**Background**

Cell culture laboratories use medium, serum and buffer in small lots. They need a sterile, single-use, clear screw-cap bottle holding 30 mL that is stored, frozen, opened, pipetted from and closed again by a gloved hand. The pH of the contents drifts if carbon dioxide passes through the wall. The maker is a plastics moulder with a small machining cell and will supply 500,000 a year.

**Goals**

- Hold 30 mL, and at least 40 mL to the brim, so that the contents can freeze.
- Show 10, 20 and 30 mL from outside, each within 5%.
- Let a pipette 10 mm in diameter reach the bottom, and pour empty by hand.
- Keep the pH steady in store.
- Open at no more than 1.2 N m.

**Constraints**

- 48 capped bottles stand in one layer in a tray 340 x 260 mm inside and 70 mm deep.
- Empty mass with cap: 18 g at most.
- Service from -80 to 60 °C. No leak at 0.69 bar inside for two minutes at room temperature.
- The capping machine closes at 1.1 to 1.6 N m.
- Sterilised by irradiation at 25 kGy; wiped outside with 70% ethanol; never autoclaved.
- A bought tamper-evident band is shrunk over the closure and must not slip off.
- Cost: 0.25 euro at most, capped, before sterilising.
- The maker's injection presses run polyolefins only, and the machining cell can give each piece one setting at most.

## Design

**What the bottle has to survive**

Handling loads are small: 30 mL and an empty bottle of some 15 g weigh 0.45 N together. Pressure and the cap's own closing force matter more. Warming closed air from 20 to 60 °C adds about 0.14 bar, and water vapour another 0.18, so the 0.69 bar test is about twice what use gives. Freezing swells 30 mL to about 33 mL, which the 40 mL brim volume allows for.

The tray gives each bottle a cell of 42.5 x 43.3 mm. A round bottle would fit: at 42 mm outside with a 1.3 mm wall it has 1,219 mm² inside. But it fills the cell, rolls on the bench and gives the hand no flats to hold against the cap's torque. A square one 38.2 mm across has 1,240 mm² inside and leaves 4 to 5 mm between bottles. I take the square.

**Clear, tight to gas, and light**

Glass keeps gas in best, but the bottle needs about 10 cm³ of material, which is about 25 g in glass against a limit of 18 g. Polypropylene would suit the maker's presses, but it is cloudy, lets more gas through and turns brittle in deep cold. PETG is clear, holds carbon dioxide well and takes irradiation. It softens near 80 °C, which is acceptable because nobody autoclaves this bottle.

The presses can't inject PETG, so an injected preform with a finished neck is out. The bottle is blown from a plain parison, 17 mm outside with a 4.45 mm wall. That section is π x 12.55 x 4.45 = 175 mm², and the body's wall needs 137 x 1.3 = 178 mm², so the two agree. Across the rounded corners the body measures 48.2 mm, a blow-up of 2.8. Sharp corners would make it 3.2 and thin the wall just where it bends. Hence the 7 mm corner radius, with 6 mm at the heel.

I settle the wall by treating a flat as a long strip built in at the corners. At 0.69 bar, 1.3 mm gives 0.5 x 0.069 x (36.9/1.3)² = 28 MPa, against a yield of about 50. At 0.8 mm the same cautious sum gives 75 MPa. The peak lies at the corners, which blowing thins, so they must keep at least 1 mm (48 MPa), to be measured on samples.

The mould parts from corner to corner. Every flat then draws at 45 degrees and needs no taper; parted across the flats, two of them would drag. The scale lines stand 0.2 mm proud, with flanks at 45 degrees, the least that draws on such a face. A 16 mm push-up, 1.2 mm deep, and a 0.5 mm groove along the pinch-off weld keep the middle of the base off the bench. Both are shallow enough to strip from a two-part mould.

**A neck that pours and takes a pipette**

The shoulder falls at 35 degrees, so with the bottle tipped to 150 degrees its flattest side still drains at 5. Inside the collar a funnel at 50 degrees to the level leads into a straight 15.2 mm bore. A 10 mm pipette can lean far enough there to reach the heel at the middle of a wall.

I use the common 20 mm bottle thread with a pitch of 3.175 mm, since gauges and cutters for it exist. Neck and cap are both drawn as plain bands at 19.9 mm, midway between the neck's 19.7 and the cap's 20.1, with the thread called up on them. Two and a half turns free the cap. Under it a 23.8 mm ring stands 1.35 mm proud of the collar, an edge for the shrink band to close beneath.

**Sealing without a liner**

A foam or rubber liner would seal easily, but it is a third piece to buy and fit, and another material against the sample. The cost aim decides against it. The cap is one HDPE injection moulding that seals by its own shape.

A plug pressed into the bore is the usual way. On cooling by 100 degrees, though, HDPE shrinks about 60 millionths per degree more than PETG, which takes 0.09 mm off a 15.2 mm plug's fit. Instead I put a low ring under the roof, with a 45 degree flank that wedges into a 0.6 mm chamfer in the mouth. The thread keeps pressing it home. Nothing else bottoms: the groove's floor in the roof is 0.2 mm above the rim, and the skirt ends 1.2 mm above the support ring. If the ring is 0.1 mm off in diameter, the cap stops 0.05 mm higher or lower, or 6 degrees of turn.

With a friction of 0.2, thread and seal resist at arms of 2.4 and 2.2 mm, so 1.3 N m gives 1300/4.6 = 280 N along the axis. Spread over a seat of 15.8 mm mean diameter, that is 5.6 N/mm, or 8 N/mm square to the flank. The helix angle is 3 degrees against a friction angle of 11, so the cap stays put.

Such a seal needs a true seat, and blowing puts no steel inside the neck. The neck comes out of the mould thick, with a bore of perhaps 9.3 mm. One setting then faces the rim, bores to 15.2 mm and cuts the chamfer. That uses up the machining allowance where it matters most.

**The cap in its mould**

The cap is 24.1 mm across and 14.4 mm high, with 1.2 degrees of draft outside. Its 36 flutes run out at the top, so they draw freely. The roof is 2.1 mm thick, and a gusset braces its corner with the skirt. The core unscrews; 18 notches inside the skirt's edge take the teeth that stop the cap turning with it. The gate sits in the middle of the top, away from the seal.

**Putting it together**

The blown bottle cools, its neck is turned dry under suction, and chips are rinsed out. Both pieces are inspected and blown clean. The bottle stands in a square nest while a torque-limited chuck screws the cap home. Samples are tested for leaks, opening torque and volume. Then the bottles are banded, bagged, packed by 48 and irradiated. Band, bag and case are bought; the bottle itself has no bought part.

**Check against the brief**

- Volume: met, about 45 mL to the brim.
- Scale: met as drawn, by three lines without figures, at about 10.3, 20.0 and 29.6 mL. The lowest line is 3% out, and a wall 0.1 mm thinner takes it to the 5% limit. It must come down by 0.2 mm, and the lines be engraved only after sample bottles have been measured.
- Pipette: met, as it can lean to the heel.
- Pouring empty: to be tested. The drawn shape drains at a tilt of 150 degrees, but a blown neck may keep a small step.
- pH in store: to be tested.
- Tray: met. Over the scale lines a bottle measures 38.4 mm, so eight take 307 mm and six take 230 mm at most; height is 62.1 mm.
- Mass: met, about 15 g.
- Leak at 0.69 bar, and sealing from -80 to 60 °C: to be tested. At 60 °C, after creep, I expect only about 2 N/mm to remain on the seal.
- Bottle at -80 °C: not shown. PETG is usually rated to about -40 °C, so full frozen samples must be dropped, and a tougher plastic found if they crack.
- Closing at 1.1 to 1.6 N m: to be tested. At 1.6 I estimate 21 MPa in the corner under the cap's roof, against a yield of about 26.
- Opening: missed straight after closing at 1.6 N m, where the sum gives 1.25 N m against 1.2. I expect the HDPE to relax and bring it to about 1.0, which is to be tested. Unless that is shown, closing must stop at 1.5 N m, which gives 1.17; the buyer has yet to agree.
- Irradiation and ethanol: both plastics are suited; to be confirmed on samples.
- Shrink band: the ring gives it an edge; grip to be tested.
- Cost: not costed. Two pieces, no liner and a single machining setting serve it, but turning, rinsing and inspecting 500,000 a year must be priced against the 0.25 euro before release.
- Maker's limits: met. Only HDPE is injected, and only the bottle is machined, in one setting.

The weak spots come from blowing the neck. Turning makes chips in a sterile product, so rinsing and inspection matter. Where the turned bore meets the blown funnel a step of up to 0.5 mm may remain and hold a drop, and the wall may be hollow behind the thread. The first samples should be cut open there.

design.py (build123d, millimetres) builds the pieces and their assembly, and ends with product, the parts list, where each made piece names the folder of its shop programs. Its other words: bodies: what moves as one, the first standing still; joints: a tree, each at 0 in the pose drawn; holds_by: the pair that keeps a setting, or hand, or load; stops: copies that meet at the end of a range; order: each copy with the way it comes from, and how far; show: about six seconds of the product at work; comes_out: pulls right out; yearly: how many are made in a year; spec: the ratings, loads, sizes and flows of such a product; lead: screwed in along its way; fills: oil, gas, sand, potting or vacuum in a vessel, not drawn.

FILE: design.py
from math import cos, radians, tan

from build123d import *


# The shrink band that it is shipped in is packaging

# Bottle
SIDE, CORNER_R, HEEL_R, ARCH_R = 38.2, 7, 6, 6.9
HEIGHT = 60.2  # to the rim
WALL = 1.3  # also in the collar, which blowing can't be relied on to hold thick
SHOULDER_Z, SHOULDER_ANGLE, SHOULDER_R = 38.6, 35, 1.5
COLLAR_D = 21.1
FUNNEL_Z, FUNNEL_ANGLE, FUNNEL_R = 46.4, 40, 2  # from collar to bore: steeper than the shoulder, so it drains first
RING_D, RING_Z, RING_T, RING_R = 23.8, 44.5, 2, 0.8
PUSH_UP_D, PUSH_UP_H = 16, 1.2  # shallow enough to strip from a two-part mould
PARTING = 45  # the mould parts on the body's diagonal
SEAM_L, SEAM_W, SEAM_H, SEAM_DRAFT = 31, 4, 0.5, 60  # a groove keeps the pinch-off weld off the bench
MARK_X, MARK_L, MARK_W, MARK_H, MARK_DRAFT = -8.3, 7.2, 0.6, 0.2, 45
MARK_Z, MARK_STEP, MARKS = 10.2, 7.8, 3  # 10, 20 and 30 mL within 3%, of 45 to the brim; spaced to suit this wall

# Neck (19.7) and cap (20.1) share one diameter; the ridge stands on NECK_D
NECK_D = 17.6
THREAD_D, PITCH, TURNS = 19.9, 3.175, 2.5
LIP_H, FLANK_H = 1.1, 0.7  # the plain lip, and the thread's upper flank below it
THREAD_TOP = HEIGHT - LIP_H - FLANK_H
THREAD_Z = THREAD_TOP - TURNS * PITCH
BORE_D, SEAT, RIM_BREAK = 15.2, 0.6, 0.2  # straight bore; the mouth's 45 degree chamfer is the seal's seat and lead-in
MOUTH_D = BORE_D + 2 * SEAT

# Cap
CAP_D, CAP_H, CAP_R, CAP_DRAFT = 24.1, 14.4, 2.3, 1.2
BAND_H, BAND_STEP = 2.4, 0.1
FLUTES, FLUTE_R, FLUTE_DEPTH = 36, 0.7, 0.35
ROOF, GROOVE_H = 2.1, 0.4  # the bottle's lip stands in a groove round the roof
GUSSET_W, GUSSET_H, GUSSET_R = 0.8, 1.3, 1.5  # braces the corner between roof and skirt
ENTRY_D, LEAD_IN = 20.5, 0.5  # plain bore below the thread
NOTCHES, NOTCH_D, NOTCH_W, NOTCH_H = 18, 22.4, 1.6, 0.8  # inside the skirt's edge: they hold the cap while its core unscrews

# Seal: the thread wedges a 45 degree ring under the roof into the seat. Nothing else bottoms, so all of its
# 280 N (at 1.3 N m) stays on the seal, and 0.25 of spring along the axis follows up size scatter, creep and cold.
SEAL_H, SEAL_TIP = 1, 0.4  # from the groove's floor
SEAL_ROOT_R, SEAL_TIP_R = 0.5, 0.2
SEAL_PRESS = 0.2  # what ring and lip give on the diameter when closed; the roof gives the rest
RIM_GAP = 0.2  # the rim meets the roof only if the cap is overtightened
CAP_DEPTH = CAP_H - ROOF + GROOVE_H
CAP_Z = HEIGHT + RIM_GAP - CAP_DEPTH
ENTRY_H = THREAD_Z - CAP_Z

UP = (Align.CENTER, Align.CENTER, Align.MIN)


def corners(profile, *places):
    """The corners of a turned profile at these (radius, height)."""
    return [profile.vertices().sort_by_distance(place)[0] for place in places]


def shoulder_edge(part, radius):
    """The circle where the collar meets the shoulder."""
    return part.edges().filter_by(GeomType.CIRCLE).sort_by_distance((radius, 0, SHOULDER_Z))[0]


def square_body(inset):
    """The body under its conical shoulder; inset by the wall, the room inside."""
    slope = tan(radians(SHOULDER_ANGLE))
    apex = SHOULDER_Z + slope * COLLAR_D / 2 - inset / cos(radians(SHOULDER_ANGLE))
    dome_r = (PUSH_UP_D**2 / 4 + PUSH_UP_H**2) / (2 * PUSH_UP_H)
    with BuildPart() as body:
        with BuildSketch(Plane.XY.offset(inset)):
            RectangleRounded(SIDE - 2 * inset, SIDE - 2 * inset, CORNER_R - inset)
        extrude(amount=HEIGHT)
        Cone(apex / slope, 0, apex, align=UP, mode=Mode.INTERSECT)
        arches = body.faces().filter_by(GeomType.CONE).edges().filter_by_position(Axis.Z, 0, SHOULDER_Z - WALL)
        fillet(arches.filter_by(GeomType.LINE, reverse=True), ARCH_R - inset)
        fillet(body.edges().group_by(Axis.Z)[0], HEEL_R - inset)
        with Locations((0, 0, PUSH_UP_H - dome_r)):
            Sphere(dome_r + inset, mode=Mode.SUBTRACT)
        # groove along the weld
        with BuildSketch(Plane.XY.offset(inset)):
            SlotOverall(SEAM_L, SEAM_W, rotation=-PARTING)
        extrude(amount=SEAM_H, taper=SEAM_DRAFT, mode=Mode.SUBTRACT)
    return body.part


def bottle_outside():
    """The bottle as a solid: the shape that the blow mould gives it."""
    collar, ring, neck, crest = COLLAR_D / 2, RING_D / 2, NECK_D / 2, THREAD_D / 2
    foot, ring_top, flank = SHOULDER_Z - WALL, RING_Z + RING_T, crest - neck
    with BuildPart() as bottle:
        add(square_body(0))
        # collar, support ring, thread and lip
        with BuildSketch(Plane.XZ) as profile:
            Polygon((0, foot), (collar, foot), (collar, RING_Z), (ring, RING_Z), (ring, ring_top),
                    (neck, ring_top), (neck, THREAD_Z - flank), (crest, THREAD_Z), (crest, THREAD_TOP),
                    (neck, HEIGHT - LIP_H), (neck, HEIGHT), (0, HEIGHT), align=None)
            fillet(corners(profile, (ring, RING_Z), (ring, ring_top)), RING_R)
            fillet(corners(profile, (collar, RING_Z), (neck, ring_top)), RING_R / 2)
        revolve(axis=Axis.Z)
        fillet(shoulder_edge(bottle, collar), SHOULDER_R)
        # scale lines, engraved in the mould
        with BuildSketch(Plane.XZ.offset(SIDE / 2)):
            with Locations([(MARK_X, MARK_Z + i * MARK_STEP) for i in range(MARKS)]):
                SlotOverall(MARK_L, MARK_W)
        extrude(amount=MARK_H, taper=MARK_DRAFT)
    return bottle.part


def make_bottle():
    collar, bore = COLLAR_D / 2 - WALL, BORE_D / 2
    foot = SHOULDER_Z - 2 * WALL
    funnel = (collar, FUNNEL_Z - (collar - bore) / tan(radians(FUNNEL_ANGLE))), (bore, FUNNEL_Z)
    with BuildPart() as room:
        add(square_body(WALL))
        with BuildSketch(Plane.XZ) as profile:
            Polygon((0, foot), (collar, foot), *funnel, (bore, HEIGHT - SEAT), (MOUTH_D / 2, HEIGHT), (0, HEIGHT), align=None)
            fillet(corners(profile, *funnel), FUNNEL_R)
        revolve(axis=Axis.Z)
        fillet(shoulder_edge(room, collar), SHOULDER_R + WALL)
    with BuildPart() as bottle:
        add(bottle_outside())
        chamfer(bottle.edges().group_by(Axis.Z)[-1], RIM_BREAK)
        add(room.part, mode=Mode.SUBTRACT)
    return bottle.part


def make_cap():
    draft = tan(radians(CAP_DRAFT))
    band, entry, thread = CAP_D / 2, ENTRY_D / 2, THREAD_D / 2
    grip = band - BAND_H * draft - BAND_STEP
    top = grip - (CAP_H - BAND_H) * draft
    root = (MOUTH_D + SEAL_PRESS) / 2 + RIM_GAP
    tip, tip_z = root - SEAL_H, CAP_DEPTH - SEAL_H
    inner = (tip - SEAL_TIP - SEAL_H + GROOVE_H, CAP_H - ROOF)
    nose = (tip - SEAL_TIP, tip_z), (tip, tip_z)
    groove = (root, CAP_DEPTH), (thread - GUSSET_W, CAP_DEPTH)
    gusset = (thread, CAP_DEPTH - GUSSET_H)
    with BuildPart() as cap:
        with BuildSketch(Plane.XZ) as profile:
            Polygon((0, CAP_H), (0, CAP_H - ROOF), inner, *nose, *groove,  # roof and seal ring
                    gusset, (thread, ENTRY_H), (entry, ENTRY_H), (entry, 0),  # bore
                    (band, 0), (grip + BAND_STEP, BAND_H), (grip, BAND_H), (top, CAP_H), align=None)  # skirt
            fillet(corners(profile, (top, CAP_H)), CAP_R)
            fillet(corners(profile, gusset), GUSSET_R)
            fillet(corners(profile, inner, *groove), SEAL_ROOT_R)
            fillet(corners(profile, *nose), SEAL_TIP_R)
            chamfer(corners(profile, (entry, 0)), LEAD_IN)
        revolve(axis=Axis.Z)
        # notches
        with BuildSketch():
            with PolarLocations(entry, NOTCHES):
                RectangleRounded(NOTCH_D - ENTRY_D, NOTCH_W, NOTCH_W / 4)
        extrude(amount=NOTCH_H, mode=Mode.SUBTRACT)
        # flutes, from the band out through the rounded edge
        with BuildSketch(Plane.XY.offset(BAND_H), mode=Mode.PRIVATE) as section:
            with Locations((grip + FLUTE_R - FLUTE_DEPTH, 0)):
                Circle(FLUTE_R)
        flute = extrude(section.sketch, amount=CAP_H, dir=(-draft, 0, 1), mode=Mode.PRIVATE)
        with PolarLocations(0, FLUTES):
            add(flute, mode=Mode.SUBTRACT)
    return cap.part


if __name__ == "__main__":
    assembly = Compound(children=[
        Location((0, 0, 0)) * make_bottle(),  # Bottle-1
        Location((0, 0, CAP_Z)) * make_cap(),  # Cap-1
    ])

NECK_THREAD = {"male": True, "d": THREAD_D, "pitch": PITCH, "from": [0, 0, THREAD_Z], "to": [0, 0, THREAD_TOP]}
CAP_THREAD = {"male": False, "d": THREAD_D, "pitch": PITCH, "from": [0, 0, ENTRY_H], "to": [0, 0, THREAD_TOP + RIM_GAP - CAP_Z]}
CAP_FREE = 360 * TURNS  # the threads part
SEAL_FREE = 30  # the roof has sprung back and the ring leaves its seat
FULL_N, CAP_N, EMPTY_N = 0.45, 0.02, 0.13  # weights: capped with 30 mL, the cap, the bare bottle
LEAK_BAR = 0.69  # the leak test: about twice what warming to 60 C gives
TWIST = {"joint": "cap", "grip": "Cap-1", "at": [CAP_D / 2, 0, CAP_Z + CAP_H / 2], "hold": "Bottle-1",
         "by": [["Cap-1", "Bottle-1"]], "source": "worked"}
CARRY = {"grip": "Bottle-1", "at": [SIDE / 2, 0, MARK_Z + MARK_STEP], "by": ["weight"], "source": "worked"}

product = {
    "name": "Square PETG media bottle, 30 mL",
    "yearly": 500000,
    "pieces": {
        "Bottle": {"folder": "bottle", "material": "PETG", "finish": "clear", "threads": [NECK_THREAD]},
        "Cap": {"folder": "cap", "material": "HDPE", "finish": "white plastic", "threads": [CAP_THREAD]},
    },
    "bodies": {"bottle": ["Bottle-1"], "cap": ["Cap-1"]},
    "joints": [{"name": "cap", "type": "screw", "on": "bottle", "moves": "cap", "at": [0, 0, HEIGHT], "axis": [0, 0, 1],
                "pitch": PITCH, "range": [0, CAP_FREE], "comes_out": True, "holds_by": ["Cap-1", "Bottle-1"]}],
    "stops": [{"joint": "cap", "at": 0, "between": ["Cap-1", "Bottle-1"]}],  # the seal ring in its seat
    "order": [{"put": ["Bottle-1"]},
              {"put": ["Cap-1"], "from": [0, 0, 1], "travel": CAP_H, "lead": PITCH, "at": [0, 0, HEIGHT]}],
    "show": [{"move": {"cap": CAP_FREE}, "seconds": 3}, {"move": {"cap": 0}, "seconds": 3}],
    "fills": [{"in": "Bottle-1", "of": "water", "litres": 0.03}],  # culture medium, serum or buffer
    "spec": {
        "size": [SIDE, SIDE, CAP_Z + CAP_H],
        "grams": 45,  # filled to the top line
        "mates": [],
        "wetted": ["Bottle-1", "Cap-1"], "meets": ["water", "ethanol"], "range_c": [-80, 60], "bar": LEAK_BAR,
        "loads": [{"in": "Bottle-1", "bar": LEAK_BAR}, {"joint": "cap", "newton_metres": 1.6}],  # closed at 1.1 to 1.6
        "acts": [
            {"act": "lift", "mate": "bench", **CARRY, "curve": [[0, 0], [1, FULL_N], [50, FULL_N]]},
            {"act": "screw cap open", **TWIST, "from": 0, "to": CAP_FREE,
             "curve": [[0, 0], [3, 780], [SEAL_FREE, 15], [CAP_FREE, 10]]},
            {"act": "pour", "mate": "bench", **CARRY,  # raised by 50, then tipped to 150 degrees over the next 50 as it empties
             "curve": [[0, 0], [1, FULL_N - CAP_N], [50, FULL_N - CAP_N], [100, EMPTY_N]]},
            {"act": "screw cap close", **TWIST, "from": CAP_FREE, "to": 0,
             "curve": [[CAP_FREE, 10], [SEAL_FREE, 15], [0, 1300]]},
        ],
    },
}
